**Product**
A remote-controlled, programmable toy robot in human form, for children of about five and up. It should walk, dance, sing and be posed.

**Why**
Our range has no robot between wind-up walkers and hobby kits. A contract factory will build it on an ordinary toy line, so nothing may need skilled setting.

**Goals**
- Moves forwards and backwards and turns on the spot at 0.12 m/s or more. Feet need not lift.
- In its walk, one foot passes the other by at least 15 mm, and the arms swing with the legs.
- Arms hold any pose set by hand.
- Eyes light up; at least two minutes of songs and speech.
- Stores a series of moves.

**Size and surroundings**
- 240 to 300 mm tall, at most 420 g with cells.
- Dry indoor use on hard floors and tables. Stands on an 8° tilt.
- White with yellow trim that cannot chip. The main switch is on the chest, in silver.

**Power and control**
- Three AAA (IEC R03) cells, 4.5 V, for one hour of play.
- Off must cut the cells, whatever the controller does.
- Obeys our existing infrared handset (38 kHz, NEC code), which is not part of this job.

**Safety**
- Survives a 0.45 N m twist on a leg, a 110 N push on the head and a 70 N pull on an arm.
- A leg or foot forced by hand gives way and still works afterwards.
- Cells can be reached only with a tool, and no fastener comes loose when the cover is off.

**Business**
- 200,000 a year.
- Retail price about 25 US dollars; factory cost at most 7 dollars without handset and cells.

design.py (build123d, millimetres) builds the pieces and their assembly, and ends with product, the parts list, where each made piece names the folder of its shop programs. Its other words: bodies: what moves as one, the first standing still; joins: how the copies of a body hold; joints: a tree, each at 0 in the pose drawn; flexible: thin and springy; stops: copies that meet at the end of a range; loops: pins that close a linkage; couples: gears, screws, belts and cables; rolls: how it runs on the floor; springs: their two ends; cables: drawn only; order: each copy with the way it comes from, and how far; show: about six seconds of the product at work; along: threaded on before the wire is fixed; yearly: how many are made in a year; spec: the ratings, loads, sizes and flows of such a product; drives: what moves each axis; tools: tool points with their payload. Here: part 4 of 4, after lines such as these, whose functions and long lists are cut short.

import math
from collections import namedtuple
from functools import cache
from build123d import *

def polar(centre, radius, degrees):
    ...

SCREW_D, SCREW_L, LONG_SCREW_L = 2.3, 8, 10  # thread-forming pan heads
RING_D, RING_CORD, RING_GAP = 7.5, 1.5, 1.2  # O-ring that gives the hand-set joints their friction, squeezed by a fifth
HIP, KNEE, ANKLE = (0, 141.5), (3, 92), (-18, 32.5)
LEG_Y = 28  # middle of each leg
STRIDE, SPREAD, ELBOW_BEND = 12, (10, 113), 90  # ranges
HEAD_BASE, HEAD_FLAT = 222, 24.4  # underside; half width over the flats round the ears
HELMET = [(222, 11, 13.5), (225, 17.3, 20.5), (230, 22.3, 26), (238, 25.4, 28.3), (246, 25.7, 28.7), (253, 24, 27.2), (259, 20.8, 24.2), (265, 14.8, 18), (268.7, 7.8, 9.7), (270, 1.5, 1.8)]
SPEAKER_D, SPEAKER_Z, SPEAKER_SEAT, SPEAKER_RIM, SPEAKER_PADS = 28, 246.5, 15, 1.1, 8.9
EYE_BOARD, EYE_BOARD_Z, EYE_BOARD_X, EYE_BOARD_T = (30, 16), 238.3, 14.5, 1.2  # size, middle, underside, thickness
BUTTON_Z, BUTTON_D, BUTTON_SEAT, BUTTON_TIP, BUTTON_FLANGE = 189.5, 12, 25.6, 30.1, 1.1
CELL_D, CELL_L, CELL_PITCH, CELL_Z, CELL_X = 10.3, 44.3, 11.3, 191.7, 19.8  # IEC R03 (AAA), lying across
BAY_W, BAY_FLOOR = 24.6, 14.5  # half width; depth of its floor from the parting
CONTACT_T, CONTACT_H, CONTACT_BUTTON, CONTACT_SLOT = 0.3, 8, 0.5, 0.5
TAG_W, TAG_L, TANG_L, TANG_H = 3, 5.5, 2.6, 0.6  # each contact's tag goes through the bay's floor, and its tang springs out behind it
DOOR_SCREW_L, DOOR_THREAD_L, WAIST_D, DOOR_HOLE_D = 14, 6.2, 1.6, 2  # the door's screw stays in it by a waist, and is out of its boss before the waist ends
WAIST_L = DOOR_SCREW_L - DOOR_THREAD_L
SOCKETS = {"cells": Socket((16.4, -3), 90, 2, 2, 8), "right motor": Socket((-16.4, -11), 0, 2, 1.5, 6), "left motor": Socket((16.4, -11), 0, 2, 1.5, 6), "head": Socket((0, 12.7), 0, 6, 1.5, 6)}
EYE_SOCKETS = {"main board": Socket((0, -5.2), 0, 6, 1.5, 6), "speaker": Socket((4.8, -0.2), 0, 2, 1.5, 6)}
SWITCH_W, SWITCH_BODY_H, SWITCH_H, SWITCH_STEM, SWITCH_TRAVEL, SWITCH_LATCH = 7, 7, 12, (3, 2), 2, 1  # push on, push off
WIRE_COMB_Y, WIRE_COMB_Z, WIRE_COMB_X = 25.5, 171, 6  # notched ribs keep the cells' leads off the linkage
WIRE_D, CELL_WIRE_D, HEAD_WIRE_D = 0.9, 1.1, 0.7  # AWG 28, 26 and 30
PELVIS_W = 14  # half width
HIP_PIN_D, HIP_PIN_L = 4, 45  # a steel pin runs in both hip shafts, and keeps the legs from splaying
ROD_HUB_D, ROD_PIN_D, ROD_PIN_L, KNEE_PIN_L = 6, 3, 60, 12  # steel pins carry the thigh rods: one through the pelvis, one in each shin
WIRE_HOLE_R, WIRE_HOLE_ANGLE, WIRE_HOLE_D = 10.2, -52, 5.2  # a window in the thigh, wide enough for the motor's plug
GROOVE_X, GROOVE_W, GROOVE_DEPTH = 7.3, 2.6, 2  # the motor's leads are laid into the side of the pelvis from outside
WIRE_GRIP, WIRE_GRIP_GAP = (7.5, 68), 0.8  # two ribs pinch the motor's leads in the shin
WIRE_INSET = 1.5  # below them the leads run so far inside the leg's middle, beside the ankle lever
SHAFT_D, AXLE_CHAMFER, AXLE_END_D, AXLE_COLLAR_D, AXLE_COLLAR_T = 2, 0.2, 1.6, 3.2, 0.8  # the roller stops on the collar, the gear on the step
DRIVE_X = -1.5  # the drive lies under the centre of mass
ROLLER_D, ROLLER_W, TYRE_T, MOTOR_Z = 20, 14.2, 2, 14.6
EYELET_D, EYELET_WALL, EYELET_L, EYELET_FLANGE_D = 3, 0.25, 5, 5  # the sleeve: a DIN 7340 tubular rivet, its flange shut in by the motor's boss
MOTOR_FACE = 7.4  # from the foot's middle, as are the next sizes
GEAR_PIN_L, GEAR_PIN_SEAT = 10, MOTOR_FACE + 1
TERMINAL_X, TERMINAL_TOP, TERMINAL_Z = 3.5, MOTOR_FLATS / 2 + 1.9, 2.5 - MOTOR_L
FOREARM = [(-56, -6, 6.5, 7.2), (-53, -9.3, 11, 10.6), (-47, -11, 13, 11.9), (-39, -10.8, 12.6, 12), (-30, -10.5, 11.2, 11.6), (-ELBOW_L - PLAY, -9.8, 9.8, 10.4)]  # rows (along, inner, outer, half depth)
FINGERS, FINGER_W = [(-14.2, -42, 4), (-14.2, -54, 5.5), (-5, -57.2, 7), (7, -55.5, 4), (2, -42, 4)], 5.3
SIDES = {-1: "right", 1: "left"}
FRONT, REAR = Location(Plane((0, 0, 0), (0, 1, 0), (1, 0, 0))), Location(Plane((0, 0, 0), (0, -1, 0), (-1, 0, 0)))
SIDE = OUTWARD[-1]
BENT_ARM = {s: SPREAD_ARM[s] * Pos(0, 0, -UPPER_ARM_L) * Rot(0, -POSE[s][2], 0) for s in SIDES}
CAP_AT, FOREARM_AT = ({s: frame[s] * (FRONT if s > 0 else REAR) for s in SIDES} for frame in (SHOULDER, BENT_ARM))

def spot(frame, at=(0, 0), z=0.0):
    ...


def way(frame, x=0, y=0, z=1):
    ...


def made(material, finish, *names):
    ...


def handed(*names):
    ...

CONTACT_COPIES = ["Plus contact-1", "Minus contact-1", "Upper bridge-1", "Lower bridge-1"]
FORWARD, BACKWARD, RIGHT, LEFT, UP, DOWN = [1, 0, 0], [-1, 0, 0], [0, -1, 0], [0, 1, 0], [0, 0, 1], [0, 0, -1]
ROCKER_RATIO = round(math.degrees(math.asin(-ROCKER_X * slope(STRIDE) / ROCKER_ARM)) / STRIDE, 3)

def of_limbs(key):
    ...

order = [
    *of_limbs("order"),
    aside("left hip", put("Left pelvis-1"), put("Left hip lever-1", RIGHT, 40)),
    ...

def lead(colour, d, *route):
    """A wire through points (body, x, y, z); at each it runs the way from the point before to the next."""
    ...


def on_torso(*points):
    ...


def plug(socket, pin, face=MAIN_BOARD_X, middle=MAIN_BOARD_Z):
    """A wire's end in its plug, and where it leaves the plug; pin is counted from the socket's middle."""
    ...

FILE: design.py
def motor_lead(s, pole):
    side, y, apart, tag, groove = SIDES[s], s * LEG_Y, pole * 0.55, DRIVE_X + pole * TERMINAL_X, s * (PELVIS_W - GROOVE_DEPTH / 2)
    window, inside = polar(HIP, WIRE_HOLE_R, WIRE_HOLE_ANGLE), y - s * WIRE_INSET
    return lead("red" if pole > 0 else "black", WIRE_D, *plug(SOCKETS[f"{side} motor"], pole / 2),
                *on_torso((5.6 + s * apart, s * 14.6 + apart, 168.3), (6.2 + s * apart, s * 12.7, 163), (GROOVE_X + s * apart, groove, 156.5), (GROOVE_X + s * apart, groove, 139.5)),
                (f"{side} thigh", window[0] + 0.3 + s * apart, s * 15.6, window[1] + 0.4), (f"{side} thigh", 9 + s * apart, s * 21.5, 129), (f"{side} thigh", 14.6, y + apart, 118), (f"{side} thigh", 13.3, y + apart, 103),
                (f"{side} thigh", 12, y + apart, KNEE[1]), (f"{side} shin", 8, y + apart, 76), (f"{side} shin", WIRE_GRIP[0] + apart, y, WIRE_GRIP[1]), (f"{side} shin", 6 + apart, inside, 55.5),
                (f"{side} shin", -1.2 + apart, inside, 46.5), (f"{side} shin", -3.6 + apart, inside, 39), (f"{side} foot", tag - 0.6, y + 5, 27.5),
                (f"{side} foot", tag, y + 10.5, MOTOR_Z + TERMINAL_TOP - 0.7), (f"{side} foot", tag, y - MOTOR_FACE - TERMINAL_Z - 0.2, MOTOR_Z + TERMINAL_TOP - 0.8))


def cell_lead(pole):
    """Its slack hangs across the left seam, between a comb in each shell."""
    comb, y, z, tag = WIRE_COMB_X + 3.4 - pole * 0.6, WIRE_COMB_Y, WIRE_COMB_Z, (TAG_L - BAY_FLOOR - 1, -pole * (BAY_W - CONTACT_T), CELL_Z - pole * CELL_PITCH)
    across = [(-9.5, 21.5, z + 6), (-12.3, 13.5, z + 1), (-15.3, 4, z), (-15.3, -4, z), (-12.3, -18, z + 1), (-10.2, -23.5, z + 5.5)] if pole > 0 else [(-9.5, y + 1.5, 190)]
    return lead("red" if pole > 0 else "black", CELL_WIRE_D, *plug(SOCKETS["cells"], -pole / 2),
                *on_torso((3.6, 20, 178.8 - pole), (6.2, y - 0.6, 177.3 - pole), (comb, y, z + 1.5), (comb, y, z - 2.5), (5, y, 162.8 + pole * 0.6), (-5, y, 162.8 + pole * 0.6), (-comb, y, z - 2.5), (-comb, y, z + 1.5), *across, tag))


def neck_lead(colour, pin):
    y = pin * SOCKETS["head"].pitch
    return lead(colour, HEAD_WIRE_D, *plug(SOCKETS["head"], pin), *on_torso((5, y, 198), (3.6, 0.6 * y, 209), (1, 0.55 * y, HEAD_BASE), (1.6, 0.6 * y, 228), (4.6, 0.9 * y, 232.2)),
                *reversed(plug(EYE_SOCKETS["main board"], pin, EYE_BOARD_X, EYE_BOARD_Z)))


def speaker_lead(pin):
    y = EYE_SOCKETS["speaker"].at[0] + 1.5 * pin
    return lead("white", HEAD_WIRE_D, *plug(EYE_SOCKETS["speaker"], pin, EYE_BOARD_X, EYE_BOARD_Z),
                *on_torso((5.4, y, 242), (4, y, 253), (-1, y - 1, 258), (-5, y - 2, 252), (-5.2, 1 + 2 * pin, 242), (-7.6, 3 * pin, 238.2), (3.7 - SPEAKER_SEAT, 3 * pin, SPEAKER_Z - SPEAKER_PADS)))


# Rail: 4.5 V from three AAA cells in series, 1.0 A at most, through the plug J1, a resettable fuse and two MOSFETs that switch it and guard against reversed cells.
# Chest button: a latching switch on the gates of those MOSFETs. Off, it cuts motors and all else from the cells, whatever the controller does.
# Right and left motor (0.25 A rated): the two bridges of the AT8833, which limit each to 0.36 A; plugs J2 and J3, a pair of AWG 28 leads down each leg.
# Speaker (8 ohm, 0.5 W): the voice chip with 170 s of songs and speech, through 10 ohm, so 0.25 A and 0.5 W at most.
# It, the eye LEDs and the infrared receiver (38 kHz, NEC code) hang on plug J4, by six leads through the neck to the eye board.
# The controller's program and the handset, a unit of its own, are left out
cables = [*(motor_lead(s, pole) for s in SIDES for pole in (1, -1)), cell_lead(1), cell_lead(-1),
          *(neck_lead(colour, 2.5 - k) for k, colour in enumerate(("white", "white", "red", "black", "yellow", "blue"))), speaker_lead(-0.5), speaker_lead(0.5)]

COIL = "conical spring, 7 long when free"

product = {
    "name": "Remote-controlled humanoid toy robot", "yearly": 200000,
    "pieces": {
        **made("ABS", "white plastic", "Torso front", "Torso back", "Battery door", "Head front", "Head back", "Speaker clamp", *handed("pelvis", "thigh outer", "thigh inner", "shin outer", "shin inner", "foot outer", "foot inner"),
               *handed("upper arm outer", "upper arm inner", "elbow outer", "elbow inner", "forearm front", "forearm back")),
        **made("ABS", "#f0cc1a plastic", "Collar", "Ear", "Toe dome", *handed("thigh plate", "cap front", "cap back")),
        **made("ABS", "black plastic", "Gearbox case", "Gearbox plate", "Gearbox cover", "Roller"), **made("PA6-GF30", "black plastic", "Ankle lever", *handed("thigh rod")),
        **made("acetal (POM)", "white plastic", "Rocker", "Shoulder crank", "Shoulder shaft", "Motor pinion", "Compound gear", "Second gear", "Idler gear", "Axle gear", *handed("hip lever")),
        **made("ABS", "silver paint", "Chest button"), **made("TPE", "black rubber", "Tyre"),
        **made("PC", "#3a3d44 plastic", "Eye lens"),  # smoked, and lets the light through
        **made("cold-heading steel C10C", "zinc steel", "Axle"), **made("spring steel", "steel", "Ankle spring"), **made("FR4", "green plastic", "Main board", "Eye board"),
        "Screw": {"bought": f"TAPPING {SCREW_D}x{SCREW_L}"}, "Long screw": {"bought": f"TAPPING {SCREW_D}x{LONG_SCREW_L}"}, "Gear pin": {"bought": f"ISO2338 {SHAFT_D}x{GEAR_PIN_L}"},
        "Knee pin": {"bought": f"ISO2338 {ROD_PIN_D}x{KNEE_PIN_L}"},
        **{name: {"bought": f"hardened steel shaft {d} x {length}, chamfered", "material": "hardened shaft steel", "finish": "nickel", "grams": grams}
           for name, d, length, grams in (("Hip pin", HIP_PIN_D, HIP_PIN_L, 4.4), ("Rod pin", ROD_PIN_D, ROD_PIN_L, 3.3))},
        "Gear sleeve": {"bought": f"tubular rivet DIN 7340 A {EYELET_D} x {EYELET_WALL} x {EYELET_L}", "material": "brass C260", "finish": "brass", "grams": 0.12},
        "Door screw": {"bought": f"captive thread-forming pan head screw {SCREW_D} x {DOOR_SCREW_L}", "material": "steel", "finish": "zinc steel", "grams": 0.47,
                       "threads": [{"male": True, "d": SCREW_D, "pitch": -1, "from": [0, 0, -WAIST_L], "to": [0, 0, -DOOR_SCREW_L]}]},
        "Friction ring": {"bought": f"ORING {RING_D}x{RING_CORD}"}, "Cell": {"bought": "CELL AAA", "grams": 11.3},
        **{name: {"bought": "small brushed DC motor 130, 6 V, 10500 rpm, side terminals", "material": "steel", "finish": "zinc steel", "grams": grams} for name, grams in (("Motor", 16.6), ("Motor shaft", 0.27))},
        "Motor capacitor": {"bought": "ceramic capacitor 100 nF 50 V", "material": "ceramic", "finish": "#c8772a plastic", "grams": 0.1},
        "Speaker": {"bought": "speaker 28 x 5, 8 ohm 0.5 W", "material": "steel", "finish": "zinc steel", "grams": 5.3},
        "Speaker cone": {"bought": "speaker 28 x 5, 8 ohm 0.5 W", "material": "PET", "finish": "black plastic", "grams": 0.15, "flexible": True},
        **{name: {"bought": "self-locking push switch 7 x 7 x 12, 30 V 0.1 A, spring return", "material": "PA6", "finish": "black plastic", "grams": grams} for name, grams in (("Switch", 0.45), ("Switch plunger", 0.07))},
        **{name: {"bought": f"plated contact with snap tag for an R03 bay, {kind}", "material": "spring steel", "finish": "nickel", "grams": grams, "flexible": True}
           for name, kind, grams in (("Plus contact", "button", 0.25), ("Minus contact", COIL, 0.35), ("Upper bridge", f"button and {COIL}", 0.55), ("Lower bridge", f"{COIL} and button", 0.55))}},
    "bodies": {"torso": ["Torso front-1"], "rocker": ["Rocker-1"], "button": ["Switch plunger-1", "Chest button-1"], **dict(of_limbs("bodies"))},
    "joins": [["Switch-1", "Main board-1", "solder"], ["Chest button-1", "Switch plunger-1", "press"], *([copy, "Torso back-1", "snap"] for copy in CONTACT_COPIES),
              *(["Rod pin-1", f"{half}-1", "press"] for half in handed("pelvis")), *of_limbs("joins")],
    "joints": [{"name": "rocker", "type": "hinge", "on": "torso", "moves": "rocker", "at": spot(SIDE, HIP), "axis": FORWARD},
               {"name": "button", "type": "slide", "on": "torso", "moves": "button", "at": spot(FRONT, (0, BUTTON_Z), BUTTON_SEAT), "axis": BACKWARD, "range": [0, SWITCH_TRAVEL]}, *of_limbs("joints")],
    "stops": [{"joint": "button", "at": 0, "between": ["Switch plunger-1", "Switch-1"]}, {"joint": "button", "at": SWITCH_TRAVEL, "between": ["Switch plunger-1", "Switch-1"]}, *of_limbs("stops")],
    "couples": [{"follows": "rocker", "drive": "right hip", "ratio": ROCKER_RATIO, "between": ["Rocker-1", "Right hip lever-1"]},
                {"follows": "left hip", "drive": "rocker", "ratio": -1 / ROCKER_RATIO, "between": ["Left hip lever-1", "Rocker-1"]}, *of_limbs("couples")],
    "loops": of_limbs("loops"), "springs": of_limbs("springs"), "drives": of_limbs("drives"), "rolls": {"along": FORWARD, "wheels": of_limbs("wheels")}, "cables": cables, "order": order,
    "show": [{"move": {"button": SWITCH_TRAVEL}, "seconds": 0.3}, {"move": {"button": SWITCH_LATCH}, "light": True, "seconds": 0.3},
             *({"move": {"right hip": stride, "roll": roll}, "seconds": 0.7} for stride, roll in ((STRIDE, 20), (-STRIDE, 60), (STRIDE, 100), (0, 120))),
             {"move": {"right arm lift": 70, "right elbow": 30, "left arm spread": 55, "left elbow": 80, "left wrist": 60}, "seconds": 1.2},
             {"move": {"roll": 0, "right arm lift": 0, "right elbow": 0, "left arm spread": 0, "left elbow": 0, "left wrist": 0}, "seconds": 1.4}],
    "tools": [{"on": f"{side.title()} forearm front-1", "at": spot(FOREARM_AT[s], FINGERS[2][:2]), "payload_kg": 0} for s, side in SIDES.items()],  # closed fists, which carry nothing
    "spec": {"size": [None, None, HELMET[-1][0]], "grams": 331, "volts": 4.5, "run_hours": 1,
             "loads": [{"joint": "right hip", "newton_metres": 0.45}, {"on": "Head front-1", "newtons": 110, "way": DOWN, "at": [0, 0, HELMET[-1][0]]},
                       {"on": "Left forearm front-1", "newtons": 70, "way": way(BENT_ARM[1], z=-1), "at": spot(FOREARM_AT[1], (0, FOREARM[0][0]))}]}}
